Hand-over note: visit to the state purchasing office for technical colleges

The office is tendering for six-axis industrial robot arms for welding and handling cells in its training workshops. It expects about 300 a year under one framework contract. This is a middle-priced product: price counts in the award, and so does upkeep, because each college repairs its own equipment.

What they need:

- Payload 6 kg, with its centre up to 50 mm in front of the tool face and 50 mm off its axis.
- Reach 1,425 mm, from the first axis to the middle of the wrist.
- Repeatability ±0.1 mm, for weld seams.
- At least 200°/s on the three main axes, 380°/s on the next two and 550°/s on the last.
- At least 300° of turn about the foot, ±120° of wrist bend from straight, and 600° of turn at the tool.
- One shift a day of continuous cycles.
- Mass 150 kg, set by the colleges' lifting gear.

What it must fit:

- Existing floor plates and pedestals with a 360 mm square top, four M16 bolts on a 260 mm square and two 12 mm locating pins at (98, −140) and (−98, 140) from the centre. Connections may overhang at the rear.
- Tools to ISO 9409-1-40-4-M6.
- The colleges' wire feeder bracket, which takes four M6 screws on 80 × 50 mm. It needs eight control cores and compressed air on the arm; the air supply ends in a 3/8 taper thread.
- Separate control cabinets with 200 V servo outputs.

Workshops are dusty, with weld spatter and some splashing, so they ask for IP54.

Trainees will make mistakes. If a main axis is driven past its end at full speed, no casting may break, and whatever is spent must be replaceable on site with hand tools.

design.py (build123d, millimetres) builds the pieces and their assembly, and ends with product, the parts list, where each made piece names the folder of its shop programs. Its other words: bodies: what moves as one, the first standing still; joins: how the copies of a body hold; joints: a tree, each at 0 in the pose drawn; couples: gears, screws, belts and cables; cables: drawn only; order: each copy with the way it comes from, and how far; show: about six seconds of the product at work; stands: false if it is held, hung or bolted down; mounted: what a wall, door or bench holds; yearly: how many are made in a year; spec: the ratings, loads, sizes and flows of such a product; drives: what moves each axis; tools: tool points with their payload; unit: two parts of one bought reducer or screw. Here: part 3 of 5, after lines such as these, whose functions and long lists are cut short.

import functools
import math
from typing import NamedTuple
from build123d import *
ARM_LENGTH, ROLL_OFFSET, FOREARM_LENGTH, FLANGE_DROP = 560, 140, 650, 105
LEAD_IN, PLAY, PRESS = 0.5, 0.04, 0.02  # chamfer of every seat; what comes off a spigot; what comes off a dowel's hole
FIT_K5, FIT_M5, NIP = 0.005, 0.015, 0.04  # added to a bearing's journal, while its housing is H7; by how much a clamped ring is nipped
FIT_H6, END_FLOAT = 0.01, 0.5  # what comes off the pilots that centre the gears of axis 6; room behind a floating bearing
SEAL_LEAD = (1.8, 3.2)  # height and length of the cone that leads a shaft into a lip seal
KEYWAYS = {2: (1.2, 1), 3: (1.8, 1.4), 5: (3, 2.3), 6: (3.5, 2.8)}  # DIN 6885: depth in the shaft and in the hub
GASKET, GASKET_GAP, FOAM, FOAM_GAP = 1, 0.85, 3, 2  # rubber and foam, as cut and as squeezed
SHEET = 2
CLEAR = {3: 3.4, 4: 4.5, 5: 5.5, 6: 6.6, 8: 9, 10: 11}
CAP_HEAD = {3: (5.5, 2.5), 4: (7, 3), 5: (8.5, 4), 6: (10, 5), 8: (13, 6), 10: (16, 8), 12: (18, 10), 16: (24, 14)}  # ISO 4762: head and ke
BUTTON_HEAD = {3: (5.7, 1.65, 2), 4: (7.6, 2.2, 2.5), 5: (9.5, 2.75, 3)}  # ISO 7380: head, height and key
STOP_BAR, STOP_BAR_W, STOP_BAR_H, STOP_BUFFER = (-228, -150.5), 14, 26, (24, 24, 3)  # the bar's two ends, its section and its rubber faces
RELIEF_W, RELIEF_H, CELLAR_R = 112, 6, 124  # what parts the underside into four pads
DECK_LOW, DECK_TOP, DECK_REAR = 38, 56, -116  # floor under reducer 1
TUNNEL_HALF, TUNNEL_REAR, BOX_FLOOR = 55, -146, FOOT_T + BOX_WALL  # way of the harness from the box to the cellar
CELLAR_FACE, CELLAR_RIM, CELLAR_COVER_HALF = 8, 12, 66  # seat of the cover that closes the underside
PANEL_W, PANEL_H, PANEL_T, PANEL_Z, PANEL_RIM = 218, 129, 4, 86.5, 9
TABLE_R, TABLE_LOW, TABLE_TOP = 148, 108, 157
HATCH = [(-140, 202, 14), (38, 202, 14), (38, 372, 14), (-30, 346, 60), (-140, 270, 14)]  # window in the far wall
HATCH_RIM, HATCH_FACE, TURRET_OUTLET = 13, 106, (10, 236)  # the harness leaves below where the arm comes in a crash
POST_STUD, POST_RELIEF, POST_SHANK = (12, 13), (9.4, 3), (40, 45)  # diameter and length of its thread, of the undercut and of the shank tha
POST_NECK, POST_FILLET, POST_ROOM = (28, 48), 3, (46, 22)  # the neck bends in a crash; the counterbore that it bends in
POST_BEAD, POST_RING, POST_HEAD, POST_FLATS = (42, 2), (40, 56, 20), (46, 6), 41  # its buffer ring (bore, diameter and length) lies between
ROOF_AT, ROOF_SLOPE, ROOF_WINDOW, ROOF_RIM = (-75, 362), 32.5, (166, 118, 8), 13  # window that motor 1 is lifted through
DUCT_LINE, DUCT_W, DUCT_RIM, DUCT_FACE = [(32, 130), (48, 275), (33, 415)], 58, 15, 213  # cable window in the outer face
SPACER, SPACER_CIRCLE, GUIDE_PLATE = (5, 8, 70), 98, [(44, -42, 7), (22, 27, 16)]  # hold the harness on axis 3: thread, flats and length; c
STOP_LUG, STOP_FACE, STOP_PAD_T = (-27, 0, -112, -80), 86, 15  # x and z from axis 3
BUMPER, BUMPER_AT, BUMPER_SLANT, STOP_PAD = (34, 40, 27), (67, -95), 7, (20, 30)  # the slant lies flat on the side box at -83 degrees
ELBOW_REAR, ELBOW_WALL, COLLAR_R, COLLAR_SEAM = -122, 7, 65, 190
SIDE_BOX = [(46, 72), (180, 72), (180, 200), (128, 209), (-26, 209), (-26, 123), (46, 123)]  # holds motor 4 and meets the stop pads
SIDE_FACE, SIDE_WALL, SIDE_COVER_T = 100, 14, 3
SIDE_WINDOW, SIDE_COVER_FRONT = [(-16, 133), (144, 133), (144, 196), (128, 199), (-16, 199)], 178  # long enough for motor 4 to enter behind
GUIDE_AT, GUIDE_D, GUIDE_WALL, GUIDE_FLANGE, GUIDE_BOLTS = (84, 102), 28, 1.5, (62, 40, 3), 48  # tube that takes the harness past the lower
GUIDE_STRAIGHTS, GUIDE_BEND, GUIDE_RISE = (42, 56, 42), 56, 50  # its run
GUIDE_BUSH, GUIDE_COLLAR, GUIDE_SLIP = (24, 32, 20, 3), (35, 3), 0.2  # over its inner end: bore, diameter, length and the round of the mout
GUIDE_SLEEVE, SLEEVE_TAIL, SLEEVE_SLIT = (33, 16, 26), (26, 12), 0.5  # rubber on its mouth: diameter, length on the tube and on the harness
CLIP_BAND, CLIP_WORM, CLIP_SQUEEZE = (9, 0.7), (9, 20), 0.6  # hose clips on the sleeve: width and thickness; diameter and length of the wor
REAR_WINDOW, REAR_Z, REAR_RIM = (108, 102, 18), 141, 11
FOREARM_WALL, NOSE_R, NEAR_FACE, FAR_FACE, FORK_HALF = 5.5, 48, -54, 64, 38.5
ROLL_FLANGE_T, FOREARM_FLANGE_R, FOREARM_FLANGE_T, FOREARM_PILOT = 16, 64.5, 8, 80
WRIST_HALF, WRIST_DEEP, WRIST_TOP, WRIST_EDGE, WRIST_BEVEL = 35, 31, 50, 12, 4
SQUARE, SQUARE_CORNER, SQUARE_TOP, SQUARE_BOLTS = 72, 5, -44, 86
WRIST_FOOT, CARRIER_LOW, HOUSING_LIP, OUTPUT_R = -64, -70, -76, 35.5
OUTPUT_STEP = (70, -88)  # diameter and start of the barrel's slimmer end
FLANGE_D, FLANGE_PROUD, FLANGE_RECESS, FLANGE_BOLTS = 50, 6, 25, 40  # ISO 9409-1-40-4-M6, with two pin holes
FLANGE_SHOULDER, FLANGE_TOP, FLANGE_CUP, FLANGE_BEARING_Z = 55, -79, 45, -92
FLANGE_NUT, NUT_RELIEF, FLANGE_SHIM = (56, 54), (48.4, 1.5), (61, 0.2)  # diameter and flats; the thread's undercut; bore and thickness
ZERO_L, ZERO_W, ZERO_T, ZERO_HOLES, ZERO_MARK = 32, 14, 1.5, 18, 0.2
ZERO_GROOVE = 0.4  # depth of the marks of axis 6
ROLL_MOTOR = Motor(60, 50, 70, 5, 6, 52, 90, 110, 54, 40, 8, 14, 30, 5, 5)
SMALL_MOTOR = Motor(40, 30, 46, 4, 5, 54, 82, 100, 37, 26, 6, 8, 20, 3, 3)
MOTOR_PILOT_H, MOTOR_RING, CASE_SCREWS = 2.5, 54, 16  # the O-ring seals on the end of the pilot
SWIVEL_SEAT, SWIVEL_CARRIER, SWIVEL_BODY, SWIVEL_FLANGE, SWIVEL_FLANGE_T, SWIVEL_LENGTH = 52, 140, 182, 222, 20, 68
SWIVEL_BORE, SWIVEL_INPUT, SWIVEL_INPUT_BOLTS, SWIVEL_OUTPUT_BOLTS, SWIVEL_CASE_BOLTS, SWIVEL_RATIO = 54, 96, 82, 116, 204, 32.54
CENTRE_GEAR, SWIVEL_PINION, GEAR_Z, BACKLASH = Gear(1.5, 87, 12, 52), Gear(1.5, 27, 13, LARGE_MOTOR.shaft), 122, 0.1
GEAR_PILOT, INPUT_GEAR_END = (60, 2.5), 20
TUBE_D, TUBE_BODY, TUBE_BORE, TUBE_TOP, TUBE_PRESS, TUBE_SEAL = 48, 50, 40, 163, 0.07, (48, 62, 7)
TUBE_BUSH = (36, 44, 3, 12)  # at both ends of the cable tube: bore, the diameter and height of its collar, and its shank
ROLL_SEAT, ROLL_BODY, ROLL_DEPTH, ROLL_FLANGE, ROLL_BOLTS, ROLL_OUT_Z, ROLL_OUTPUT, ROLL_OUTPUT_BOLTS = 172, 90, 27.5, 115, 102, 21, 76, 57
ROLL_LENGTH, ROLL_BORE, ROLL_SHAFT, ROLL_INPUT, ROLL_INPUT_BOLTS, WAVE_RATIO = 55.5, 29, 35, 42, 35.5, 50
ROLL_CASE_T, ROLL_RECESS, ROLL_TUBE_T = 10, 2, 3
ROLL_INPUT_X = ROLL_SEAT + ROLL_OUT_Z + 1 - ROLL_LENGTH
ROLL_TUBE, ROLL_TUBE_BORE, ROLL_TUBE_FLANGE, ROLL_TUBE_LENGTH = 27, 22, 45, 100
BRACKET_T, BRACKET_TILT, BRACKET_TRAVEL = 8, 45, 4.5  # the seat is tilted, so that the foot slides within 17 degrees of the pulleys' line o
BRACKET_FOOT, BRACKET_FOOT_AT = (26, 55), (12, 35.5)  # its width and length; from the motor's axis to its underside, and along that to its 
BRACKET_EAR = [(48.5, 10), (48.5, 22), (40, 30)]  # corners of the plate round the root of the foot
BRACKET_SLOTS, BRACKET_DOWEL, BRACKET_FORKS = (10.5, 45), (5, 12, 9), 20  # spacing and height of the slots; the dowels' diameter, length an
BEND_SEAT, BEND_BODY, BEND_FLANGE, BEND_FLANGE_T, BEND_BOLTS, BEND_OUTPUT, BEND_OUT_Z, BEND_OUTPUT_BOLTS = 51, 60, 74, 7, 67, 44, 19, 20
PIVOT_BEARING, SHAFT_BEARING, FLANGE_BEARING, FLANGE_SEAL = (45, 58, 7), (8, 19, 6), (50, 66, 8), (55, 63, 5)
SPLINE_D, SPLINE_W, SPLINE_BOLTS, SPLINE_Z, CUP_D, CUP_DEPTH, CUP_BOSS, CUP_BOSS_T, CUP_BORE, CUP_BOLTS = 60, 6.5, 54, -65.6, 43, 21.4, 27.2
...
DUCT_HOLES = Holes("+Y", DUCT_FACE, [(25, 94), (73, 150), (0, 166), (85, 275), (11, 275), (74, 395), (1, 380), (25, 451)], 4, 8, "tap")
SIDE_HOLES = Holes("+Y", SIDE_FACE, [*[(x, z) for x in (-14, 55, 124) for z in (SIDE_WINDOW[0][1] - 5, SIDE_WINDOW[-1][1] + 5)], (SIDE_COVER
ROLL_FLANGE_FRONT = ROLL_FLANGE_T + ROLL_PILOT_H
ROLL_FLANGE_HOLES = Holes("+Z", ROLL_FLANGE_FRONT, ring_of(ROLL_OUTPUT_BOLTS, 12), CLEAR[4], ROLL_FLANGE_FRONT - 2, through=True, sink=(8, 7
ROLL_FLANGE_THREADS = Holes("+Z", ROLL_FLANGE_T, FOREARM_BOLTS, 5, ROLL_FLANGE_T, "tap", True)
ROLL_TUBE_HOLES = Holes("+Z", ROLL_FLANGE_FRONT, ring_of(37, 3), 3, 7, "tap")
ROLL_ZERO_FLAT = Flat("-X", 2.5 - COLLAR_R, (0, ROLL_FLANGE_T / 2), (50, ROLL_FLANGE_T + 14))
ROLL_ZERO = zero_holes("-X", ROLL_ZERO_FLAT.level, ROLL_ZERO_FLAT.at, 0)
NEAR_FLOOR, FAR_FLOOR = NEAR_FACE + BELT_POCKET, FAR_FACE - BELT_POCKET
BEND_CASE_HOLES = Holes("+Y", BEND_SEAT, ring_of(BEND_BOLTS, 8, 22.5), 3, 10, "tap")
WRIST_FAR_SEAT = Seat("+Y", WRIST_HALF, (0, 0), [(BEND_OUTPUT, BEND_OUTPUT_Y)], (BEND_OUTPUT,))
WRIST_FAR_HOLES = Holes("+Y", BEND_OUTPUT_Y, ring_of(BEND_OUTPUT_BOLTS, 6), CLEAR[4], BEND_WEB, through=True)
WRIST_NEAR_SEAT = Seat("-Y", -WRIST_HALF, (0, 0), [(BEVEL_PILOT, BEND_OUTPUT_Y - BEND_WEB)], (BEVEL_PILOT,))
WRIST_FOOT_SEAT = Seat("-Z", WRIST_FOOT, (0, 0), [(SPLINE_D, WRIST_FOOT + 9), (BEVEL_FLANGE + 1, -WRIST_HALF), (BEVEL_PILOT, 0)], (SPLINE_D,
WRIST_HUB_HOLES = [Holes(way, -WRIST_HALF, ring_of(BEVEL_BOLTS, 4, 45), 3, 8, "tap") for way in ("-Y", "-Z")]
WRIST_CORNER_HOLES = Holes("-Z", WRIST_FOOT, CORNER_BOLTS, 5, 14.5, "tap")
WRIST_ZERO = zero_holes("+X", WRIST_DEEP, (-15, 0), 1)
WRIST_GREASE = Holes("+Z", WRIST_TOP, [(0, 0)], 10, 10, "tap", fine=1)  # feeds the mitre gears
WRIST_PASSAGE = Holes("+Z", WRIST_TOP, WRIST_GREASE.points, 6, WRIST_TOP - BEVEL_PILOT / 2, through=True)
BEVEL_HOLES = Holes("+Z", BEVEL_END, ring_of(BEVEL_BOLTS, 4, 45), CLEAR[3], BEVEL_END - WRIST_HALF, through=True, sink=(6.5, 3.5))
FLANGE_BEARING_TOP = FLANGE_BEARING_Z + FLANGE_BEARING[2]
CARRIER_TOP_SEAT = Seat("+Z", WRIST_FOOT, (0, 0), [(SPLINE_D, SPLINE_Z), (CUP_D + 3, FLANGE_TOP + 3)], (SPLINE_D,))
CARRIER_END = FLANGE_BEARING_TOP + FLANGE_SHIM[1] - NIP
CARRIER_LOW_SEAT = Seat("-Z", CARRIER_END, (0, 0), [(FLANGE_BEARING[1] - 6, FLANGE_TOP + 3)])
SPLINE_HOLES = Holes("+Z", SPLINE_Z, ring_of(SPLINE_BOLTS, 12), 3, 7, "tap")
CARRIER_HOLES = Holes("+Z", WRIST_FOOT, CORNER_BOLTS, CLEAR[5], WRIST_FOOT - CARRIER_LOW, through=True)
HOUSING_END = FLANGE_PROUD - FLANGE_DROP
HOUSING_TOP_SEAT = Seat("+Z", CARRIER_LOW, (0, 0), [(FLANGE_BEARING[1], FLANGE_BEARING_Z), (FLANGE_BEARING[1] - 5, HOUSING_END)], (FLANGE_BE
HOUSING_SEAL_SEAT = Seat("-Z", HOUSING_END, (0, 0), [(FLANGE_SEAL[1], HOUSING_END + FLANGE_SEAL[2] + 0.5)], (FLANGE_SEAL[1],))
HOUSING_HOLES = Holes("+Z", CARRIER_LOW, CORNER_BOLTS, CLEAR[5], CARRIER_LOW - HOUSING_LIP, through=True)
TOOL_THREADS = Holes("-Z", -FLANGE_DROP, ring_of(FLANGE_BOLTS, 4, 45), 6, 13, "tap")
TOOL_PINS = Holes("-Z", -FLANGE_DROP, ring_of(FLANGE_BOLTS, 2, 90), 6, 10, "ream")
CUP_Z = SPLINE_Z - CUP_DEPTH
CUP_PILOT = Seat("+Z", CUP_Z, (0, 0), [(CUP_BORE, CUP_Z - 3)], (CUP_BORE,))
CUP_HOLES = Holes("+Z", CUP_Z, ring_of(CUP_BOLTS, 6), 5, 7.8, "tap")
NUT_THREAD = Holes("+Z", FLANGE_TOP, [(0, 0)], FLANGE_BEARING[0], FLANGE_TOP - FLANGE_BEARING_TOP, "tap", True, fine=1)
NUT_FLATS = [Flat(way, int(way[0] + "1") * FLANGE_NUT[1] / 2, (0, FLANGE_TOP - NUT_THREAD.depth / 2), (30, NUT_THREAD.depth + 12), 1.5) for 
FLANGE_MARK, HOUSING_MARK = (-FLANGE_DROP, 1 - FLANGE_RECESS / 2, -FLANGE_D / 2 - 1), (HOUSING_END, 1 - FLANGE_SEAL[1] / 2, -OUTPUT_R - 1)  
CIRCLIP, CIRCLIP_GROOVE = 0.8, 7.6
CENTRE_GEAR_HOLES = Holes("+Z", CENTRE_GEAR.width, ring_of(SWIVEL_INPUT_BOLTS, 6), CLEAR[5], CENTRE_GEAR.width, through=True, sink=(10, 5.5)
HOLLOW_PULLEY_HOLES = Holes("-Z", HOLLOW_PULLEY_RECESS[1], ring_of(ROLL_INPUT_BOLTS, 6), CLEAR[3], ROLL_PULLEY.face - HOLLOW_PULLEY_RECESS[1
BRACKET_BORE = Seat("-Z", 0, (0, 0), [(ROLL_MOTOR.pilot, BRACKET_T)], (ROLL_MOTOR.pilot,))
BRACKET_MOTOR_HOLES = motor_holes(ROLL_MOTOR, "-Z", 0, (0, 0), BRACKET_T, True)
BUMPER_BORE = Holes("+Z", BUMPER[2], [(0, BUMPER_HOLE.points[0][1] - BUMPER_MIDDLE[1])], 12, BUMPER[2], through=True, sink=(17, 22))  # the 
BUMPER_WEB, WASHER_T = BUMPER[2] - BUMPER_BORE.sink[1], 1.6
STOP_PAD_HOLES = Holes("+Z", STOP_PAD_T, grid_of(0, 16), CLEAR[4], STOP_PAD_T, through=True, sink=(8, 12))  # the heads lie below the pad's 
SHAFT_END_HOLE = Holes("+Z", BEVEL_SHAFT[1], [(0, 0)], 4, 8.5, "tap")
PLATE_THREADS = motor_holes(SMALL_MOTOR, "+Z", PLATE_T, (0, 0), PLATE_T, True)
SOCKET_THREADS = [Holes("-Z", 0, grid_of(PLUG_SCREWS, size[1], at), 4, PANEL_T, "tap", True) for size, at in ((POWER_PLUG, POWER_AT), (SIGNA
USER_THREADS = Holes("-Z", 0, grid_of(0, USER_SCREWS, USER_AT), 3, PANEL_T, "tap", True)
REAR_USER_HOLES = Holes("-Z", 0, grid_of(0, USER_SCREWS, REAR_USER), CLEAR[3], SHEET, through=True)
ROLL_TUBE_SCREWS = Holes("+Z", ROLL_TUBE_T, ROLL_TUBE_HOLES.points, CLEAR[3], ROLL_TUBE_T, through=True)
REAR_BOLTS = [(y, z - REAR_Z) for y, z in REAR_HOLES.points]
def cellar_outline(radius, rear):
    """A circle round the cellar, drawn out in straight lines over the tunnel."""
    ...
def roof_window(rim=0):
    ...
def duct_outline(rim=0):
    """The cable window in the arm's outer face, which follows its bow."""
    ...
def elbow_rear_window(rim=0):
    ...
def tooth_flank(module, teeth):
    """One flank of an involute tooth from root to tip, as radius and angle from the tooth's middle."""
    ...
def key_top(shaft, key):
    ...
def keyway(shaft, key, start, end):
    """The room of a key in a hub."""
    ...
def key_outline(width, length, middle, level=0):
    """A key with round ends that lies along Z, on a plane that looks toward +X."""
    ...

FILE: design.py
def stop_bar_outline():
    return window(STOP_BAR[1] - STOP_BAR[0], STOP_BAR_W, 1, (sum(STOP_BAR) / 2, 0))


def make_stop_bar():
    with BuildPart() as bar:
        with BuildSketch(Plane.XY.offset(STOP_SLOT.level)):
            add(stop_bar_outline())
        extrude(amount=STOP_BAR_H)
        machine(STOP_BAR_HOLES)
    return bar.part


def post_section():
    """From the tip of the thread to the head; z = 0 bears on the floor of the seat."""
    (stud, tip), (relief, wide), (shank_d, root) = POST_STUD, POST_RELIEF, POST_SHANK
    steps = [(stud, -wide), (relief, 0), (shank_d - PLAY, root), (POST_NECK[0], root + POST_NECK[1]), (POST_BEAD[0], POST_RING_Z),
             (POST_RING[0], POST_END - POST_HEAD[1]), (POST_HEAD[0], POST_END)]
    return stepped(-tip, steps)


def make_stop_post():
    with BuildPart() as post:
        add(turned(post_section()))
        fillet([e for e in post.edges().filter_by(GeomType.CIRCLE) if abs(2 * e.radius - POST_NECK[0]) < 0.01], POST_FILLET)
        machine(*POST_SPANNER_FLATS)
    return post.part


def make_cable_tube():
    (rise, run), edge = SEAL_LEAD, 0.3
    step, track = TABLE_TOP - TUBE_SEAL[2] - 2, TUBE_D / 2
    foot = (TUBE_D + TUBE_PRESS) / 2
    with BuildPart() as tube:
        add(turned([(TUBE_BORE / 2, DECK_LOW), (foot - edge, DECK_LOW), (foot, DECK_LOW + edge), (foot, SUMP_FLOOR), (TUBE_BODY / 2, SUMP_FLOOR), (TUBE_BODY / 2, step), (track, step),
                    (track, TUBE_TOP - run), (track - rise, TUBE_TOP), (TUBE_BORE / 2, TUBE_TOP)]))
        chamfer([e for e in tube.edges().filter_by(GeomType.CIRCLE) if e.radius == TUBE_BORE / 2], LEAD_IN)
    return tube.part


def guide_stations():
    """The ends of the guide tube's straights, each with its heading, from the side box outward."""
    ways = [Vector(0, 1, 0), Vector(0, *polar(1, GUIDE_RISE)), Vector(-1, 0, 0)]
    at, stations = Vector(GUIDE_AT[0], SIDE_FACE - SIDE_WALL, GUIDE_AT[1]), []
    for way, following, length in zip(ways, [*ways[1:], ways[-1]], GUIDE_STRAIGHTS):
        stations += [(at, way), (at + way * length, way)]
        at = stations[-1][0] + (way + following) * (GUIDE_BEND * math.tan(math.radians(way.get_angle(following)) / 2))
    return stations


def make_guide_tube():
    stations = guide_stations()
    with BuildPart() as tube:
        with BuildLine() as path:
            for k, ((start, way), (end, _)) in enumerate(zip(stations, stations[1:])):
                TangentArc(start, end, tangent=way) if k % 2 else Line(start, end)
        with BuildSketch(Plane(stations[0][0], z_dir=stations[0][1])):
            Circle(GUIDE_D / 2)
            Circle(GUIDE_D / 2 - GUIDE_WALL, mode=Mode.SUBTRACT)
        sweep(path=path.wire())
        chamfer([face.outer_wire().edge() for face in tube.faces().filter_by(GeomType.PLANE)], LEAD_IN)
    return tube.part


def guide_bush_section():
    """Its collar ends at z = 0, under the guide flange; its lip stands inside the tube's cut edge."""
    (bore, outside, length, _), (collar, high) = GUIDE_BUSH, GUIDE_COLLAR
    socket, floor = (GUIDE_D + GUIDE_SLIP) / 2, -SIDE_WALL - LEAD_IN
    return [*stepped(-length, [(outside, -high), (collar, 0)], bore)[:-1], (socket + LEAD_IN, 0), (socket, -LEAD_IN), (socket, floor), (bore / 2 + LEAD_IN, floor), (bore / 2, floor - LEAD_IN)]


def make_guide_bush():
    with BuildPart() as bush:
        add(turned(guide_bush_section()))
        fillet(bush.edges().group_by(Axis.Z)[0].sort_by(SortBy.RADIUS)[0], GUIDE_BUSH[3])
    return bush.part


def make_roll_flange():
    with BuildPart() as flange:
        add(turned(stepped(0, [(2 * COLLAR_R, ROLL_FLANGE_T), (FOREARM_PILOT - PLAY, ROLL_FLANGE_FRONT)])))
        machine(Seat("-Z", 0, (0, 0), [(ROLL_OUTPUT, ROLL_RECESS), (ROLL_TUBE, ROLL_FLANGE_FRONT)], (ROLL_OUTPUT,)), ROLL_ZERO_FLAT)
        machine(ROLL_FLANGE_HOLES, ROLL_FLANGE_THREADS, ROLL_TUBE_HOLES, ROLL_ZERO)
    return flange.part


def make_roll_tube():
    with BuildPart() as tube:
        add(turned(stepped(ROLL_TUBE_T - ROLL_TUBE_LENGTH, [(ROLL_TUBE - 0.1, 0), (ROLL_TUBE_FLANGE, ROLL_TUBE_T)], ROLL_TUBE_BORE)))
        chamfer([e for e in tube.edges().filter_by(GeomType.CIRCLE) if e.radius == ROLL_TUBE_BORE / 2], 1)
        machine(ROLL_TUBE_SCREWS)
    return tube.part


def bracket_plate():
    """The face that carries motor 4."""
    half = ROLL_MOTOR.frame / 2
    return rounded_outline([(u, v, 4) for u, v in ((-half, -half), (half, -half), *BRACKET_EAR, (-half, half))])


def bracket_foot():
    """Its section; it crosses the belt above the pulley, and leaves the lower half of the window open."""
    with BuildSketch() as foot:
        with Locations(Rot(0, 0, -BRACKET_TILT) * Pos(*BRACKET_FOOT_AT)):
            Rectangle(BRACKET_T, BRACKET_FOOT[0], align=(Align.MIN, Align.CENTER))
    return foot.sketch.face()


def bracket_slots():
    """On the foot's underside, before this is tilted: two slots for the screws, and two forks that the dowels guide."""
    with BuildSketch(facing("+X", BRACKET_FOOT_AT[0], (BRACKET_FOOT_AT[1], BRACKET_SLOTS[1]))) as slots:
        with Locations(*grid_of(0, BRACKET_SLOTS[0])):
            SlotCenterToCenter(BRACKET_TRAVEL, CLEAR[5])
        with Locations(*grid_of(BRACKET_FORKS + BRACKET_TRAVEL, 0)):
            SlotCenterToCenter(2 * BRACKET_TRAVEL, BRACKET_DOWEL[0] + PLAY)
    return slots.sketch


def make_motor_bracket():
    with BuildPart() as bracket:
        extrude(bracket_plate(), amount=BRACKET_T)
        extrude(bracket_foot(), amount=BRACKET_FOOT[1])
        extrude(Rot(0, 0, -BRACKET_TILT) * bracket_slots(), amount=BRACKET_T, mode=Mode.SUBTRACT)
        machine(BRACKET_BORE, BRACKET_MOTOR_HOLES)
    return bracket.part


def bumper_outline():
    u, v, slant = BUMPER[0] / 2, BUMPER[1] / 2, BUMPER[1] / 2 * math.tan(math.radians(BUMPER_SLANT))
    return rounded_outline([(-u, -v, 4), (u + slant, -v, 4), (u - slant, v, 4), (-u, v, 4)])


def make_bumper():
    with BuildPart() as bumper:
        extrude(bumper_outline(), amount=BUMPER[2])
        machine(BUMPER_BORE)
    return bumper.part


def make_stop_pad():
    with BuildPart() as pad:
        with BuildSketch():
            RectangleRounded(*STOP_PAD, 3)
        extrude(amount=STOP_PAD_T)
        machine(STOP_PAD_HOLES)
    return pad.part


def wrist_square():
    with BuildSketch() as square:
        RectangleRounded(SQUARE, SQUARE, SQUARE_CORNER)
    return square.sketch.face()


def make_wrist_body():
    with BuildPart() as body:
        with BuildSketch(Plane.XY.offset(SQUARE_TOP)):
            RectangleRounded(2 * WRIST_DEEP, 2 * WRIST_HALF, WRIST_EDGE)
        extrude(amount=WRIST_TOP - SQUARE_TOP)
        chamfer(body.edges().group_by(Axis.Z)[-1], WRIST_BEVEL)
        with BuildSketch(Plane.XY.offset(WRIST_FOOT)):
            add(wrist_square())
        extrude(amount=SQUARE_TOP - WRIST_FOOT)
        machine(WRIST_FAR_SEAT, WRIST_NEAR_SEAT, WRIST_FOOT_SEAT, WRIST_FAR_HOLES, *WRIST_HUB_HOLES, WRIST_CORNER_HOLES, WRIST_ZERO, WRIST_GREASE, WRIST_PASSAGE)
    return body.part


@functools.cache
def make_bevel_hub():
    _, outside, width = SHAFT_BEARING
    with BuildPart() as hub:
        add(turned(stepped(BEVEL_START, [(BEVEL_PILOT - FIT_H6, WRIST_HALF), (PIVOT_BEARING[0] + FIT_M5, -NEAR_FLOOR), (BEVEL_FLANGE, BEVEL_END)], SHAFT_BEARING[1] - 3)))
        machine(Seat("-Z", BEVEL_START, (0, 0), [(outside, BEVEL_START + width)], (outside,)), Seat("+Z", BEVEL_END, (0, 0), [(outside, BEVEL_END - width)], (outside,)), BEVEL_HOLES)
    return hub.part


def shaft_keyseats():
    return [key_outline(SHAFT_KEY, SHAFT_KEY_L, middle, SHAFT_BEARING[0] / 2 - KEYWAYS[SHAFT_KEY][0]) for middle in SHAFT_KEYS]


@functools.cache
def make_bevel_shaft():
    d, (start, end) = SHAFT_BEARING[0], BEVEL_SHAFT
    with BuildPart() as shaft:
        add(turned(stepped(start, [(d - 0.02, MITRE_BACK), (BEVEL_COLLAR, BEVEL_START), (d + FIT_K5, BEVEL_END), (CIRCLIP_GROOVE, BEVEL_END + CIRCLIP + 0.1), (d - 0.02, end)])))
        for seat in shaft_keyseats():
            extrude(seat, amount=SHAFT_KEY, mode=Mode.SUBTRACT)
        machine(SHAFT_END_HOLE)
    return shaft.part


def make_spline_carrier():
    with BuildPart() as carrier:
        with BuildSketch(Plane.XY.offset(CARRIER_LOW)):
            add(wrist_square())
        extrude(amount=WRIST_FOOT - CARRIER_LOW)
        add(turned(stepped(CARRIER_END, [(FLANGE_BEARING[1] - FIT_H6, CARRIER_LOW + 1)])))
        machine(CARRIER_TOP_SEAT, CARRIER_LOW_SEAT, SPLINE_HOLES, CARRIER_HOLES)
    return carrier.part


def zero_groove(face, start, end):
    """A V-groove along X in a face that looks down."""
    with BuildPart() as groove:
        with BuildSketch(Plane.YZ.offset(start)):
            Polygon((0, face + ZERO_GROOVE), (-ZERO_GROOVE - 1, face - 1), (ZERO_GROOVE + 1, face - 1), align=None)
        extrude(amount=abs(end - start), dir=(end - start, 0, 0))
    return groove.part


def make_output_housing():
    with BuildPart() as housing:
        with BuildSketch(Plane.XY.offset(HOUSING_LIP)):
            add(wrist_square())
        extrude(amount=CARRIER_LOW - HOUSING_LIP)
        add(turned(stepped(HOUSING_END, [OUTPUT_STEP, (2 * OUTPUT_R, HOUSING_LIP + 1)])))
        machine(HOUSING_TOP_SEAT, HOUSING_SEAL_SEAT, HOUSING_HOLES)
        add(zero_groove(*HOUSING_MARK), mode=Mode.SUBTRACT)
    return housing.part


def make_tool_flange():
    face, journal = -FLANGE_DROP, FLANGE_BEARING[0] + FIT_K5
    with BuildPart() as flange:
        add(turned(stepped(face, [(FLANGE_D, HOUSING_END), (FLANGE_SHOULDER, FLANGE_BEARING_Z), (journal, FLANGE_BEARING_TOP), (NUT_RELIEF[0], FLANGE_BEARING_TOP + NUT_RELIEF[1]),
                                  (NUT_THREAD.d, FLANGE_TOP)])))
        track, (rise, run) = FLANGE_SHOULDER / 2, SEAL_LEAD
        add(turned([(track - rise, HOUSING_END), (track, HOUSING_END), (track, HOUSING_END + run)]), mode=Mode.SUBTRACT)
        add(turned([(0, face), (FLANGE_RECESS / 2 + 1, face), (FLANGE_RECESS / 2, face + 1), (FLANGE_RECESS / 2, HOUSING_END), (0, HOUSING_END)]), mode=Mode.SUBTRACT)
        machine(Seat("+Z", FLANGE_TOP, (0, 0), [(FLANGE_CUP, CUP_Z)]), CUP_PILOT, TOOL_THREADS, TOOL_PINS, CUP_HOLES)
        add(zero_groove(*FLANGE_MARK), mode=Mode.SUBTRACT)
    return flange.part


def make_flange_nut():
    with BuildPart() as nut:
        add(turned(stepped(FLANGE_BEARING_TOP, [(FLANGE_NUT[0], FLANGE_TOP)], NUT_THREAD.d)))
        machine(*NUT_FLATS)
    return nut.part


# ---- Pieces cut from sheet
def cut_sheet(outline, thickness, holes=(), windows=()):
    """A flat piece with round holes (diameter, points) and windows."""
    with BuildPart() as sheet:
        with BuildSketch():
            add(outline)
            for window in windows:
                add(window, mode=Mode.SUBTRACT)
            for d, points in holes:
                with Locations(*points):
                    Circle(d / 2, mode=Mode.SUBTRACT)
        extrude(amount=thickness)
    return sheet.part


def window(across, along, radius, at=(0, 0)):
    with BuildSketch() as outline:
        with Locations(at):
            RectangleRounded(across, along, radius)
    return outline.sketch.face()


def make_connector_panel():
    windows = [window(PLUG_CUT, POWER_PLUG[2], 2, POWER_AT), window(PLUG_CUT, SIGNAL_PLUG[2], 2, SIGNAL_AT), window(USER_CUT, USER_CUT, 2, USER_AT)]
    holes = [(CLEAR[4], PANEL_BOLTS), (AIR_HOLE, [AIR_AT]), (5, [EARTH_AT]), (STANDOFF_HOLE, grid_of(*BOARD_HOLES, BOARD_AT))]
    with BuildPart() as panel:
        add(cut_sheet(window(PANEL_W, PANEL_H, 8), PANEL_T, holes, windows))
        machine(*SOCKET_THREADS, USER_THREADS)
    return panel.part


def make_panel_gasket():
    return cut_sheet(window(PANEL_W, PANEL_H, 8), GASKET, [(CLEAR[4], PANEL_BOLTS)], [window(PANEL_W - 26, PANEL_H - 2 * PANEL_RIM, 6)])


def cellar_cover_outline():
    return cellar_outline(CELLAR_R + CELLAR_RIM, TUNNEL_REAR - CELLAR_RIM)


def make_base_cover():
    return cut_sheet(cellar_cover_outline(), SHEET, [(CLEAR[4], CELLAR_HOLES.points)])


def make_base_gasket():
    with BuildSketch() as opening:
        Circle(CELLAR_R)
        Rectangle(-TUNNEL_REAR, 2 * TUNNEL_HALF, align=(Align.MAX, Align.CENTER))
    return cut_sheet(cellar_cover_outline(), GASKET, [(CLEAR[4], CELLAR_HOLES.points)], [opening.sketch.face()])


def make_roof_cover():
    return cut_sheet(roof_window(ROOF_RIM), SHEET, [(CLEAR[4], ROOF_HOLES.points)])


def make_roof_gasket():
    """Foam, since the land is left as cast."""
    return cut_sheet(roof_window(ROOF_RIM), FOAM, [(CLEAR[4], ROOF_HOLES.points)], [roof_window()])


def make_turret_cover():
    return cut_sheet(grown(rounded_outline(HATCH), HATCH_RIM), SHEET, [(CLEAR[4], HATCH_HOLES.points), (GROMMET_HOLE, [TURRET_OUTLET])])


def make_turret_gasket():
    return cut_sheet(grown(rounded_outline(HATCH), HATCH_RIM), GASKET, [(CLEAR[4], HATCH_HOLES.points)], [rounded_outline(HATCH)])


def make_duct_cover():
    return cut_sheet(duct_outline(DUCT_RIM), SHEET, [(CLEAR[4], DUCT_HOLES.points), (GROMMET_HOLE, DUCT_LINE[:1])])


def make_duct_gasket():
    return cut_sheet(duct_outline(DUCT_RIM), GASKET, [(CLEAR[4], DUCT_HOLES.points)], [duct_outline()])


def make_rear_cover():
    holes = [(CLEAR[4], REAR_BOLTS), (CLEAR[5], [REAR_TIE]), (AIR_HOLE, [REAR_AIR]), (CLEAR[3], REAR_USER_HOLES.points)]
    return cut_sheet(elbow_rear_window(REAR_RIM), SHEET, holes, [window(USER_CUT, USER_CUT, 2, REAR_USER)])


def make_rear_gasket():
    return cut_sheet(elbow_rear_window(REAR_RIM), GASKET, [(CLEAR[4], REAR_BOLTS)], [elbow_rear_window()])


def make_side_cover():
    front, knee, top, rear = SIDE_BOX[2:6]
    corners = [(SIDE_COVER_FRONT, rear[1]), (SIDE_COVER_FRONT, front[1]), knee, top, rear]
    return cut_sheet(rounded_outline([(x, z, 6) for x, z in corners]), SIDE_COVER_T, [(CLEAR[4], SIDE_HOLES.points)])


def make_guide_flange():
    return cut_sheet(window(*GUIDE_FLANGE[:2], 8), GUIDE_FLANGE[2], [(GUIDE_D + 0.3, [(0, 0)]), (CLEAR[5], grid_of(GUIDE_BOLTS, 0))])


def make_guide_plate():
    outline = rounded_outline([*GUIDE_PLATE, *[(-x, z, r) for x, z, r in GUIDE_PLATE[::-1]]])
    return cut_sheet(outline, SHEET, [(GROMMET_HOLE, [(0, 0)]), (CLEAR[5], SPACER_POINTS)])

@functools.cache
def make_stop_buffer():
    return cut_sheet(window(*STOP_BUFFER[:2], 2), STOP_BUFFER[2])


@functools.cache
def make_motor_plate():
    with BuildSketch() as slots:
        with Locations(*grid_of(*PLATE_SLOTS)):
            SlotCenterToCenter(PLATE_TRAVEL, CLEAR[4])
    with BuildPart() as plate:
        add(cut_sheet(window(PLATE_W, PLATE_H, 4), PLATE_T, [(SMALL_MOTOR.pilot + 0.2, [(0, 0)])], slots.faces()))
        machine(PLATE_THREADS)
    return plate.part


@functools.cache
def make_zero_plate():
    with BuildPart() as plate:
        add(cut_sheet(window(ZERO_L, ZERO_W, 1.5), ZERO_T, [(CLEAR[3], grid_of(ZERO_HOLES, 0))]))
        with Locations((0, 0, ZERO_T)):  # the engraved mark
            Box(ZERO_MARK, ZERO_W, 0.6, mode=Mode.SUBTRACT)
    return plate.part


def make_battery_board():
    return cut_sheet(window(BOARD_L, BOARD_W, 3), BOARD_T, [(3.2, grid_of(*BOARD_HOLES)), (CELL_PEG, ring_of(CELL_PEGS[0], 2, CELL_PEGS[1], CELL_AT))])


# ---- Bought drives; each part is drawn along Z from its mounting face
def motor_section(motor):
    corner = motor.bolts - CAP_HEAD[motor.screw][0] - 1
    with BuildSketch() as section:
        Rectangle(motor.frame, motor.frame)
        Rectangle(corner, corner, rotation=45, mode=Mode.INTERSECT)
    return section.sketch


def motor_screws(motor):
    return Holes("-Z", -motor.flange, ring_of(motor.bolts, 4, 45), CLEAR[motor.screw], motor.flange, through=True)


def motor_plugs(motor):
    """Where the power cable and the encoder cable leave their plugs, toward the flange."""
    return [Vector(motor.tab - motor.plug / 2, side * 0.55 * motor.plug, 1.2 * motor.plug - motor.brake) for side in (1, -1)]


def shaft_thread(motor):
    return Holes("+Z", motor.shaft_length, [(0, 0)], motor.end_screw, 3 * motor.end_screw, "tap")


@functools.cache
def make_motor_stator(motor):
    with BuildPart() as stator:
        with BuildSketch():
            Rectangle(motor.frame, motor.frame)
            Circle(motor.bolts / 2 + 1.25 * motor.screw, mode=Mode.INTERSECT)
        extrude(amount=-motor.flange)
        extrude(motor_section(motor), amount=-motor.stator)
        add(turned(stepped(-1, [(motor.pilot - PLAY, MOTOR_PILOT_H)])))
        machine(Seat("-Z", -motor.stator, (0, 0), [(motor.frame / 2 + 1, -motor.flange), (motor.shaft + RUNNING, MOTOR_PILOT_H)]), motor_screws(motor))
    return stator.part


@functools.cache
def make_motor_rotor(motor):
    end = motor.shaft_length
    with BuildPart() as rotor:
        add(turned(stepped(-motor.brake - 6, [(motor.shaft, RUNNING - motor.stator), (motor.frame / 2, -motor.flange - RUNNING), (motor.shaft, 4), (motor.shaft - 0.02, end)])))
        extrude(key_outline(motor.key - 0.02, end - 8, end / 2 + 2), amount=key_top(motor.shaft, motor.key))
        machine(shaft_thread(motor))
    return rotor.part


@functools.cache
def make_motor_brake(motor):
    with BuildPart() as brake:
        with BuildSketch(Plane.XY.offset(-motor.stator)):
            add(motor_section(motor))
            Circle(motor.shaft / 2 + RUNNING / 2, mode=Mode.SUBTRACT)
        extrude(amount=motor.stator - motor.brake)
    return brake.part


@functools.cache
def make_motor_encoder(motor):
    with BuildPart() as cap:
        with BuildSketch(Plane.XY.offset(-motor.brake)):
            Circle(motor.cap / 2)
            with Locations((motor.tab / 2, 0)):
                RectangleRounded(motor.tab, 2.4 * motor.plug, motor.plug / 4)
        extrude(amount=motor.brake - motor.length)
        fillet(cap.edges().group_by(Axis.Z)[0], motor.plug / 6)
        for plug in motor_plugs(motor):
            with BuildSketch(Plane(plug)):
                Circle(motor.plug / 2 - 0.2)
            extrude(amount=-1.2 * motor.plug)
        machine(Seat("+Z", -motor.brake, (0, 0), [(motor.shaft + 2, -motor.brake - 7)]))
    return cap.part


def ring(bore, outside, start, end):
    return turned([(bore / 2, start), (outside / 2, start), (outside / 2, end), (bore / 2, end)])


def spigot_ring(spigot):
    """Bore of the O-ring that seals a spigot."""
    return round(spigot - 2 * O_RING_DEPTH, 1)


def spigot_groove(spigot, z):
    return ring(spigot_ring(spigot), spigot + 1, z - O_RING_W / 2, z + O_RING_W / 2)


def face_groove(bore, z):
    return ring(bore + O_RING - O_RING_W, bore + O_RING + O_RING_W, z - O_RING_DEPTH, z + O_RING_DEPTH)


SWIVEL_SHOULDER, SWIVEL_TOP, CARRIER_RING, OUTPUT_RING = TABLE_LOW - SWIVEL_SEAT, GEAR_Z - SWIVEL_SEAT, 80, 45
SWIVEL_CASE_SCREWS = Holes("-Z", SWIVEL_SHOULDER - SWIVEL_FLANGE_T, TABLE_CASE_HOLES.points, CLEAR[10], SWIVEL_FLANGE_T, through=True)
SWIVEL_CARRIER_THREADS = Holes("-Z", 0, DECK_HOLES.points, 10, 21, "tap")
SWIVEL_INPUT_THREADS = Holes("+Z", SWIVEL_TOP, CENTRE_GEAR_HOLES.points, 5, 12, "tap")


def make_swivel_reducer_case():
    with BuildPart() as case:
        add(turned(stepped(8, [(SWIVEL_BODY, SWIVEL_CASE_SCREWS.level), (SWIVEL_FLANGE, SWIVEL_SHOULDER), (SWIVEL_BODY - PLAY, SWIVEL_LENGTH)], SWIVEL_CARRIER + RUNNING)))
        add([ring(SWIVEL_CARRIER, SWIVEL_CARRIER + 16, 20, 52), spigot_groove(SWIVEL_BODY, SWIVEL_SHOULDER + 6)], mode=Mode.SUBTRACT)
        machine(SWIVEL_CASE_SCREWS)
    return case.part


def make_swivel_reducer_carrier():
    with BuildPart() as carrier:
        add(turned(stepped(0, [(SWIVEL_CARRIER - PLAY, 20 + RUNNING), (SWIVEL_CARRIER + 15, 52 - RUNNING), (SWIVEL_CARRIER - PLAY, SWIVEL_LENGTH - 2)], SWIVEL_BORE)))
        add([ring(0, SWIVEL_INPUT + RUNNING, 36, SWIVEL_LENGTH), ring(0, SWIVEL_INPUT + 7, 36, 46), face_groove(CARRIER_RING, 0)], mode=Mode.SUBTRACT)
        machine(SWIVEL_CARRIER_THREADS)
    return carrier.part


def make_swivel_reducer_input():
    with BuildPart() as sleeve:
        add(turned(stepped(36 + RUNNING, [(SWIVEL_INPUT + 6, 46 - RUNNING), (SWIVEL_INPUT, SWIVEL_TOP)], SWIVEL_BORE)))
        machine(Seat("+Z", SWIVEL_TOP, (0, 0), [(GEAR_PILOT[0], SWIVEL_TOP - 3)], GEAR_PILOT[:1]), SWIVEL_INPUT_THREADS)
    return sleeve.part


def case_screws(rv):
    return Holes("+Z", rv.flange_t, ring_of(rv.bolts, CASE_SCREWS), CLEAR[rv.screw], rv.flange_t, through=True)


def carrier_threads(rv):
    return Holes("+Z", rv.output, ring_of(rv.output_bolts, 9), rv.output_screw, 2 * rv.output_screw + 5, "tap")


def make_reducer_case(rv):
    with BuildPart() as case:
        add(turned(stepped(-rv.spigot, [(rv.body - PLAY, 0), (rv.flange, rv.flange_t), (rv.body, rv.front)], rv.carrier + RUNNING)))
        add([ring(rv.carrier, rv.carrier + 9, 2, rv.front - 10), spigot_groove(rv.body, -rv.spigot / 2)], mode=Mode.SUBTRACT)
        machine(case_screws(rv))
    return case.part


def make_reducer_carrier(rv):
    with BuildPart() as carrier:
        add(turned(stepped(-rv.back_length, [(rv.back - 0.5, -rv.spigot + 1), (rv.carrier - PLAY, 2 + RUNNING), (rv.carrier + 8, rv.front - 10 - RUNNING), (rv.carrier - PLAY, rv.output)], rv.gear + 1)))
        add(face_groove(OUTPUT_RING, rv.output), mode=Mode.SUBTRACT)
        machine(carrier_threads(rv))
    return carrier.part


def make_input_gear(rv, motor, gap):
    """The reducer's input gear, keyed and screwed to the motor shaft; gap: from the reducer's seat to the motor's face."""
    end = motor.shaft_length - gap
    with BuildPart() as gear:
        add(turned(stepped(5 - gap, [(rv.gear, INPUT_GEAR_END)], CLEAR[motor.end_screw])))
        machine(Seat("-Z", 5 - gap, (0, 0), [(motor.shaft, end)], (motor.shaft,)))
        add(keyway(motor.shaft, motor.key, -gap, end), mode=Mode.SUBTRACT)
    return gear.part


ROLL_CASE_SCREWS = Holes("+Z", ROLL_CASE_T, ring_of(ROLL_BOLTS, 12, 15), CLEAR[4], ROLL_CASE_T, through=True)
ROLL_OUTPUT_THREADS = Holes("+Z", ROLL_OUT_Z, ROLL_FLANGE_HOLES.points, 4, 8, "tap")
ROLL_INPUT_THREADS = Holes("-Z", ROLL_INPUT_X - ROLL_SEAT, HOLLOW_PULLEY_HOLES.points, 3, 8, "tap")


def make_roll_reducer_case():
    with BuildPart() as case:
        add(turned(stepped(-ROLL_DEPTH, [(ROLL_BODY - PLAY, 0), (ROLL_FLANGE, ROLL_CASE_T), (ROLL_BODY, ROLL_OUT_Z - 3)], ROLL_INPUT + RUNNING)))
        add([ring(0, ROLL_OUTPUT + RUNNING, -20, ROLL_OUT_Z), ring(0, ROLL_OUTPUT + 7, 2, 12), spigot_groove(ROLL_BODY, -6)], mode=Mode.SUBTRACT)
        machine(ROLL_CASE_SCREWS)
    return case.part


def make_roll_reducer_output():
    with BuildPart() as output:
        add(turned(stepped(-18, [(ROLL_OUTPUT - 12, 2 + RUNNING), (ROLL_OUTPUT + 6, 12 - RUNNING), (ROLL_OUTPUT - PLAY, ROLL_OUT_Z)], ROLL_SHAFT + RUNNING)))
        add(ring(0, ROLL_OUTPUT - 13, -19, 4), mode=Mode.SUBTRACT)  # the flexspline's cup
        machine(ROLL_OUTPUT_THREADS)
    return output.part


def make_roll_reducer_input():
    with BuildPart() as shaft:
        add(turned(stepped(ROLL_INPUT_THREADS.level, [(ROLL_INPUT - PLAY, -20 + RUNNING), (ROLL_OUTPUT - 13.2, -8), (ROLL_SHAFT + 4, 4 - RUNNING), (ROLL_SHAFT, ROLL_OUT_Z - 1)], ROLL_BORE)))
        machine(ROLL_INPUT_THREADS)
    return shaft.part


BEND_CASE_SCREWS = Holes("-Z", -BEND_FLANGE_T, BEND_CASE_HOLES.points, CLEAR[3], BEND_FLANGE_T, through=True)
BEND_OUTPUT_THREADS = Holes("+Z", BEND_OUT_Z, WRIST_FAR_HOLES.points, 4, 9.5, "tap")
BEND_SHAFT_END = BEND_SEAT - FAR_FLOOR - PULLEY_GAP - PLAIN_PULLEY.length


def make_bend_reducer_case():
    with BuildPart() as case:
        add(turned(stepped(-BEND_FLANGE_T, [(BEND_FLANGE, 0), (BEND_BODY - PLAY, BEND_SEAT - FORK_HALF - 0.5)], PLAIN_PULLEY.bore + RUNNING)))
        add([ring(0, BEND_OUTPUT + RUNNING, -3, BEND_OUT_Z), ring(0, BEND_OUTPUT + 7, 5, 10), spigot_groove(BEND_BODY, 3)], mode=Mode.SUBTRACT)
        machine(BEND_CASE_SCREWS)
    return case.part


def make_bend_reducer_output():
    with BuildPart() as output:
        add(turned(stepped(-2.5, [(BEND_OUTPUT - 1, 5 + RUNNING), (BEND_OUTPUT + 6, 10 - RUNNING), (BEND_OUTPUT - PLAY, BEND_OUT_Z)])))
        add(ring(0, BEND_OUTPUT - 2, -3, 4), mode=Mode.SUBTRACT)  # the flexspline's cup
        machine(BEND_OUTPUT_THREADS)
    return output.part


def make_bend_reducer_input():
    with BuildPart() as shaft:
        add(turned(stepped(BEND_SHAFT_END, [(PLAIN_PULLEY.bore - 0.02, -3 + RUNNING), (BEND_OUTPUT - 2.2, 4 - RUNNING)])))
        extrude(key_outline(SHAFT_KEY - 0.02, SHAFT_KEY_L, BEND_SHAFT_END + SHAFT_KEY_L / 2 + 1), amount=key_top(PLAIN_PULLEY.bore, SHAFT_KEY))
    return shaft.part


SPLINE_SCREWS = Holes("+Z", SPLINE_Z + SPLINE_W, SPLINE_HOLES.points, CLEAR[3], SPLINE_W, through=True)
CUP_SCREWS = Holes("+Z", CUP_Z + CUP_BOSS_T, CUP_HOLES.points, CLEAR[5], CUP_BOSS_T, through=True)
WAVE_END = BEVEL_SHAFT[1] + 3


def make_circular_spline():
    with BuildPart() as spline:
        add(turned(stepped(SPLINE_Z, [(SPLINE_D - FIT_H6, SPLINE_Z + SPLINE_W)], CUP_D + RUNNING)))
        machine(SPLINE_SCREWS)
    return spline.part


def make_flexspline():
    with BuildPart() as cup:
        add(turned(stepped(CUP_Z - 2.5, [(CUP_BORE - FIT_H6, CUP_Z), (CUP_BOSS, CUP_Z + 2), (CUP_D, SPLINE_Z + SPLINE_W)], CUP_BORE - 5)))
        add([ring(CUP_BOSS, CUP_D - 1.2, CUP_Z + 2.6, 0), ring(0, CUP_BOSS + 2, CUP_SCREWS.level, 0)], mode=Mode.SUBTRACT)
        machine(CUP_SCREWS)
    return cup.part


def make_wave_generator():
    """Drawn along its shaft, outward from the wrist centre; the Oldham coupling between its hub and its cam is not drawn"""
    d = SHAFT_BEARING[0]
    with BuildPart() as cam:
        add(turned(stepped(WAVE_START, [(18, -SPLINE_Z - SPLINE_W), (CUP_D - 1.2 - RUNNING, -SPLINE_Z), (18, WAVE_END)], CLEAR[4])))
        add([ring(0, d, WAVE_START, BEVEL_SHAFT[1]), keyway(d, SHAFT_KEY, WAVE_START, BEVEL_SHAFT[1])], mode=Mode.SUBTRACT)
    return cam.part


MITRE_THREAD = Holes("+X", MITRE_HUB / 2, [(0, MITRE_BACK - 4)], 3, (MITRE_HUB - MITRE.bore) / 2, "tap", True)


@functools.cache
def make_mitre_gear():
    """The apex of its pitch cone lies at the origin."""
    m, cone = MITRE.module, MITRE.module * MITRE.teeth / math.sqrt(2)
    toe = 1 - MITRE.width / cone

    def on_cone(height, share=1):
        return share * (cone + height) / math.sqrt(2), share * (cone - height) / math.sqrt(2)

    pitch = 360 / (MITRE.teeth * math.sqrt(2))
    flank = [polar(radius, pitch / 2 - angle) for radius, angle in tooth_flank(m, MITRE.teeth * math.sqrt(2))]
    flank.append((flank[-1][0] + 0.5, flank[-1][1] + 0.3))
    gap = [Vector(on_cone(u - cone)[0], side * v, on_cone(u - cone)[1]) for side, run in ((1, flank), (-1, flank[::-1])) for u, v in run]
    with BuildPart() as gear:
        heel, front = on_cone(-2.4 * m), on_cone(-2 * m, toe)
        add(turned([(MITRE.bore / 2, front[1]), front, on_cone(m, toe), on_cone(m), heel, (MITRE_HUB / 2, heel[1]), (MITRE_HUB / 2, MITRE_BACK), (MITRE.bore / 2, MITRE_BACK)]))
        space = Solid.make_loft([Wire.make_polygon([point * share for point in gap]) for share in (toe - 0.05, 1.05)], True)
        with PolarLocations(0, MITRE.teeth):
            add(space, mode=Mode.SUBTRACT)
        add(keyway(MITRE.bore, SHAFT_KEY, 0, MITRE_BACK), mode=Mode.SUBTRACT)
        machine(MITRE_THREAD)
    return gear.part


@functools.cache
def make_shaft_key():
    with BuildPart() as key:
        extrude(key_outline(SHAFT_KEY, SHAFT_KEY_L, 0, SHAFT_BEARING[0] / 2 - KEYWAYS[SHAFT_KEY][0]), amount=SHAFT_KEY)
    return key.part


def pulley_outline(teeth):
    radius = teeth * BELT_PITCH / (2 * math.pi) - BELT_LAND
    with BuildSketch() as outline:
        Circle(radius)
        with PolarLocations(radius, teeth):
            SlotOverall(2 * PULLEY_GROOVE[1], PULLEY_GROOVE[0], mode=Mode.SUBTRACT)
    return outline.sketch


def pulley_thread(pulley):
    return Holes("+X", pulley.hub / 2, [(0, (pulley.face + 2 + pulley.length) / 2)], pulley.screw, (pulley.hub - pulley.bore) / 2, "tap", True)


@functools.cache
def make_pulley(pulley):
    with BuildPart() as wheel:
        extrude(pulley_outline(pulley.teeth), amount=pulley.face + 2)
        add(ring(0, pulley.hub, 0, pulley.length))
        if pulley.flange:
            add([ring(0, pulley.flange, z, z + 1) for z in (0, pulley.face + 1) if z or not pulley.open_end])
        add([ring(0, pulley.bore, 0, pulley.length), keyway(pulley.bore, pulley.key, 0, pulley.length)], mode=Mode.SUBTRACT)
        machine(pulley_thread(pulley))
    return wheel.part


def make_hollow_pulley():
    """Centred on the input of reducer 4."""
    high = ROLL_PULLEY.face + ROLL_RECESS
    with BuildPart() as wheel:
        extrude(pulley_outline(ROLL_BELT.driven), amount=high)
        add(ring(0, HOLLOW_PULLEY_FLANGE, ROLL_PULLEY.face, ROLL_PULLEY.face + 1))
        machine(Seat("+Z", high, (0, 0), [(ROLL_INPUT, ROLL_PULLEY.face), (ROLL_BORE, 0)], (ROLL_INPUT,)), Seat("-Z", 0, (0, 0), [HOLLOW_PULLEY_RECESS]), HOLLOW_PULLEY_HOLES)
    return wheel.part


def make_belt(belt):
    """Round the driven pulley at the origin and the motor's toward -X."""
    (small, large), run, top = belt.radii, belt.span * math.cos(belt.slant), math.pi / 2 + belt.slant
    half = run + small * (math.pi - top)

    def on_loop(along, height):
        """The point that far along the pitch line from where it leaves the driven pulley, and that far outside it."""
        if along > half:
            x, y = on_loop(2 * half - along, height)
            return x, -y
        if along > run:
            x, y = polar(small + height, math.degrees(top + (along - run) / small))
            return x - belt.span, y
        x, y = polar(large + height, math.degrees(top + min(along, 0) / large))
        return x - max(along, 0) * math.sin(top), y + max(along, 0) * math.cos(top)

    wide, deep = BELT_TOOTH
    tooth = [(-wide / 2, 0), (-0.3 * wide, 0.75 * deep), (0, deep), (0.3 * wide, 0.75 * deep), (wide / 2, 0)]
    back = [on_loop(along, BELT_BACK) for along in (0, run, half, 2 * half - run, 2 * half, -large * top)]
    with BuildPart() as loop:
        with BuildSketch():
            with BuildLine():
                Line(*back[:2])
                ThreePointArc(*back[1:4])
                Line(*back[3:5])
                ThreePointArc(*back[4:], back[0])
            make_face()
            Polygon(*[on_loop(k * BELT_PITCH + u, -BELT_LAND - depth) for k in range(belt.teeth) for u, depth in tooth], align=None, mode=Mode.SUBTRACT)
        extrude(amount=belt.width / 2, both=True)
    return loop.part


# ---- Bearings, seals and fittings
@functools.cache
def rolling_row(bearing, play=0):
    """The room that a bearing's balls or rollers sweep."""
    bore, outside, width = bearing
    pitch, half = (bore + outside) / 4, 0.16 * (outside - bore) + play
    return turned([(pitch + u, width / 2 + v) for u, v in ring_of(2 * half, 4)])  # one ring of square section


@functools.cache
def make_inner_ring(bearing):
    bore, outside, width = bearing
    with BuildPart() as inner:
        add(ring(bore, bore + 0.32 * (outside - bore), 0, width))
        add(rolling_row(bearing, RUNNING / 2), mode=Mode.SUBTRACT)
    return inner.part


@functools.cache
def make_outer_ring(bearing):
    """With the rolling elements and their shields."""
    bore, outside, width = bearing
    race = 0.32 * (outside - bore)
    with BuildPart() as outer:
        add([ring(outside - race, outside, 0, width), ring(bore + race + RUNNING, outside - 1, 0.2, width - 0.2), rolling_row(bearing)])
    return outer.part


def make_lip_seal(seal):
    """Its air side lies on z = 0."""
    shaft, outside, width = seal
    r, room = shaft / 2, (outside - shaft) / 2
    section = [(0.93, 0), (1, 0.1), (1, 0.9), (0.93, 1), (0.72, 1), (0.72, 0.28), (0.36, 0.28), (0.36, 0.9), (0.2, 0.95), (0, 0.72), (0.2, 0.28), (0.22, 0)]
    return turned([(r + a * room, b * width) for a, b in section])


@functools.cache
def make_o_ring(bore):
    with BuildPart() as o_ring:
        Torus((bore + O_RING) / 2, O_RING / 2)
    return o_ring.part


@functools.cache
def make_retaining_ring(groove, outside, thickness):
    with BuildPart() as clip:
        add(ring(groove, outside, 0, thickness))
        Box(2, outside, 4 * thickness, align=(Align.CENTER, Align.MAX, Align.CENTER), mode=Mode.SUBTRACT)
    return clip.part


@functools.cache
def make_grommet(bore):
    with BuildPart() as grommet:
        add([ring(bore, GROMMET_D, -GROMMET_LIP, 0), ring(bore, GROMMET_HOLE, 0, SHEET), ring(bore, GROMMET_D, SHEET, SHEET + GROMMET_LIP)])
        rims = grommet.edges().filter_by(GeomType.CIRCLE).group_by(Axis.Z)
        fillet(rims[0] + rims[-1], 1)
    return grommet.part


@functools.cache
def make_tube_bush():
    bore, collar, high, deep = TUBE_BUSH
    with BuildPart() as bush:
        add(turned(stepped(-deep, [(TUBE_BORE + 2 * PRESS, 0), (collar, high)], bore)))
        fillet(bush.edges().group_by(Axis.Z)[-1].sort_by(SortBy.RADIUS)[0], high)
    return bush.part


def make_guide_sleeve():
    """Slit along one side. One clip draws it onto the mouth of the guide tube, the other onto the harness."""
    (outside, grip, nose), (tip, tail), seat = GUIDE_SLEEVE, SLEEVE_TAIL, (GUIDE_D - CLIP_SQUEEZE) / 2
    with BuildPart() as sleeve:
        add(turned([(seat, -grip), (outside / 2, -grip), (outside / 2, nose - tail), (tip / 2, nose), (GROMMET_BORE / 2, nose), (GROMMET_BORE / 2, 0), (seat, 0)]))
        Box(outside, SLEEVE_SLIT, 2 * (grip + nose), align=(Align.MAX, Align.CENTER, Align.CENTER), mode=Mode.SUBTRACT)
    return sleeve.part


@functools.cache
def make_sleeve_clip():
    """Drawn tight, with its worm on +X."""
    (wide, thick), (worm, length), bore = CLIP_BAND, CLIP_WORM, GUIDE_SLEEVE[0] - CLIP_SQUEEZE
    with BuildPart() as clip:
        add(ring(bore, bore + 2 * thick, -wide / 2, wide / 2))
        with BuildSketch(facing("+Y", 0, ((bore + thick + worm) / 2, 0))):
            Circle(worm / 2)
        extrude(amount=length / 2, both=True)
        with BuildSketch(facing("+Y", length / 2, ((bore + thick + worm) / 2, 0))):
            RegularPolygon(3.5, 6, major_radius=False)
        extrude(amount=5)
    return clip.part


def make_post_ring():
    bore, outside, length = POST_RING
    return turned(stepped(0, [(outside, length)], bore))


def make_bung(hole, bores):
    """A slit rubber insert that closes round cables (diameter, place) and is pushed into a hole."""
    with BuildPart() as bung:
        Cylinder((hole + BUNG_SQUEEZE * (hole - sum(d for d, _ in bores))) / 2, BUNG_L, align=(Align.CENTER, Align.CENTER, Align.MIN))
        chamfer(bung.edges().filter_by(GeomType.CIRCLE), 2)
        for d, at in bores:
            with Locations(at):
                Cylinder(d / 2, 3 * BUNG_L, mode=Mode.SUBTRACT)
    return bung.part


def make_guard_bung(motor):
    return make_bung(BUNG_HOLE, [(d, (plug.Y, 0)) for d, plug in zip((POWER_CABLES[motor], ENCODER_CABLE), motor_plugs(motor))])


def hex_socket(across, top, depth):
    """Cuts the socket for a key into the part that is being built."""
    with BuildSketch(Plane.XY.offset(top)) as socket:
        RegularPolygon(across / 2, 6, major_radius=False)
    extrude(socket.sketch, amount=-depth, mode=Mode.SUBTRACT)


def shank(d, length):
    tip = 0.12 * d
    return [(d / 2, 0), (d / 2, tip - length), (d / 2 - tip, -length), (0, -length)]


@functools.cache
def make_screw(standard, d, length):
    with BuildPart() as screw:
        if standard == "ISO4762":
            head, key = CAP_HEAD[d]
            add(turned([(0, d), (head / 2 - d / 10, d), (head / 2, 0.9 * d), (head / 2, 0), *shank(d, length)]))
            hex_socket(key, d, 0.55 * d)
        elif standard == "ISO7380":
            head, high, key = BUTTON_HEAD[d]
            add(turned([(0, high), (0.24 * head, high), (0.45 * head, 0.45 * high), (head / 2, 0.15 * high), (head / 2, 0), *shank(d, length)]))
            hex_socket(key, high, 0.6 * high)
        else:
            add(turned([(0, 0), *shank(d, length)]))
            hex_socket(d / 2, 0, 0.4 * length)
    return screw.part


@functools.cache
def make_floor_bolt():
    with BuildPart() as bolt:
        add(make_screw("ISO4762", 16, 50))
        split(bisect_by=Plane.XY.offset(FOOT_SPOTS.depth - FOOT_SPOTS.level))  # the length that is in the floor is left off
    return bolt.part


@functools.cache
def make_nut(d, across, high):
    with BuildPart() as nut:
        with BuildSketch():
            RegularPolygon(across / 2, 6, major_radius=False)
            Circle(d / 2, mode=Mode.SUBTRACT)
        extrude(amount=high)
    return nut.part


@functools.cache
def make_pin(d, length):
    return turned(stepped(0, [(d, length)]))


@functools.cache
def make_standoff():
    return ring(3, STANDOFF_HOLE, 0, STANDOFF)


@functools.cache
def make_spacer():
    d, across, length = SPACER
    with BuildPart() as spacer:
        with BuildSketch():
            RegularPolygon(across / 2, 6, major_radius=False)
        extrude(amount=length)
        add(turned([(0, 0), *shank(d, SPACER_STUD)]))
        machine(SPACER_THREAD)
    return spacer.part


@functools.cache
def make_washer(bore, outside, thickness):
    return ring(bore, outside, 0, thickness)


@functools.cache
def make_grease_plug():
    with BuildPart() as plug:
        add(turned(stepped(-8, [(10, 0)])))
        hex_socket(5, 0, 4)
    return plug.part


def make_breather():
    with BuildPart() as breather:
        add(turned([(0, 20), (13, 20), (13, 0), *shank(12, 10)]))
        fillet(breather.edges().group_by(Axis.Z)[-1], 5)
        hex_socket(6, 20, 5)
    return breather.part


def make_panel_socket(size, rows, columns):
    """A bulkhead housing with its two latches and its contact insert."""
    length, screws, cut = size
    with BuildPart() as socket:
        add(cut_sheet(window(PLUG_W, length, 4), PLUG_FLANGE, [(CLEAR[4], grid_of(PLUG_SCREWS, screws))]))
        extrude(window(PLUG_W, cut + 8, 5), amount=PLUG_HIGH)
        extrude(window(PLUG_CUT - 1, cut - 1, 2), amount=-PLUG_INSERT)
        with BuildSketch(Plane.XY.offset(PLUG_HIGH - 12)):
            with GridLocations(1, 0.65 * cut, 1, 2):
                RectangleRounded(PLUG_W + 8, 0.35 * cut, 3)
            RectangleRounded(20, cut + 32, 2)
        extrude(amount=7)
        with BuildSketch(Plane.XY.offset(PLUG_HIGH)):
            RectangleRounded(PLUG_W - 6, cut + 2, 3)
            RectangleRounded(PLUG_CUT - 6, cut - 14, 2, mode=Mode.SUBTRACT)
            with GridLocations((PLUG_CUT - 9) / columns, (cut - 18) / rows, columns, rows):
                Circle(1.1)
        extrude(amount=-10, mode=Mode.SUBTRACT)
    return socket.part


@functools.cache
def make_user_socket():
    with BuildPart() as socket:
        add(cut_sheet(window(28, 40, 6), PLUG_FLANGE, [(CLEAR[3], grid_of(0, USER_SCREWS))]))
        extrude(window(27, 23, 3), amount=PLUG_HIGH - 6)
        extrude(window(USER_CUT - 1, USER_CUT - 1, 2), amount=-PLUG_INSERT)
        with BuildSketch(Plane.XY.offset(PLUG_HIGH - 6)):
            RectangleRounded(23, 20, 2)
            RectangleRounded(17, 16, 1, mode=Mode.SUBTRACT)
            with Locations(*ring_of(11, 7), (0, 0)):
                Circle(1)
        extrude(amount=-8, mode=Mode.SUBTRACT)
    return socket.part


@functools.cache
def make_air_fitting():
    """Rc 3/8 port outside, push-in collet for a 6 mm hose inside."""
    with BuildPart() as fitting:
        add([make_nut(AIR_PORT, 22, 15), ring(4.5, 20, 0, 3), turned(stepped(-AIR_SHANK, [(14, 1)], 4.5))])
    return fitting.part


@functools.cache
def make_cable_tie(bundle):
    """Closed round the harness, which runs along Y beside the tie's eye."""
    reach = bundle / 2 + TIE_EYE
    with BuildPart() as tie:
        with BuildSketch():
            Circle(5)
            Rectangle(reach, TIE_W, align=(Align.MAX, Align.CENTER))
            Circle(CLEAR[5] / 2, mode=Mode.SUBTRACT)
        extrude(amount=TIE_T)
        with BuildSketch(side_plane()):
            with Locations((-reach, bundle / 2 + TIE_T)):
                Circle(bundle / 2 + TIE_T - 0.1)
                Circle(bundle / 2, mode=Mode.SUBTRACT)
        extrude(amount=TIE_W / 2 - 0.1, both=True)
    return tie.part


def make_bumper_sleeve():
    return ring(8.4, BUMPER_BORE.d, 0, BUMPER_WEB)


def make_bumper_washer():
    return ring(8.4, 16, 0, WASHER_T)


@functools.cache
def make_lock_washer():
    return ring(5.3, 10, 0, LOCK_WASHER_T)


@functools.cache
def make_ring_terminal():
    with BuildPart() as terminal:
        add(ring(5.3, 10, 0, TERMINAL_T))
        with Locations((0, -4, 0)):
            Box(5, 5, TERMINAL_T, align=(Align.CENTER, Align.MAX, Align.MIN))
        add(turned([(0, 8), (2.5, 8), (2.5, 16), (0, 16)], facing("-Y", 0, (0, 2.5))))
    return terminal.part


# ---- Where everything sits
def on(way, level, at=(0, 0), turn=0):
    return facing(way, level, at).location * Rot(0, 0, turn)


def within(frame, places):
    return [frame * place for place in places]


def midway(holes):
    """Where a zero plate lies on its two threads."""
    (u0, v0), (u1, v1) = holes.points
    return on(holes.way, holes.level, ((u0 + u1) / 2, (v0 + v1) / 2), 90 * (u0 == u1))
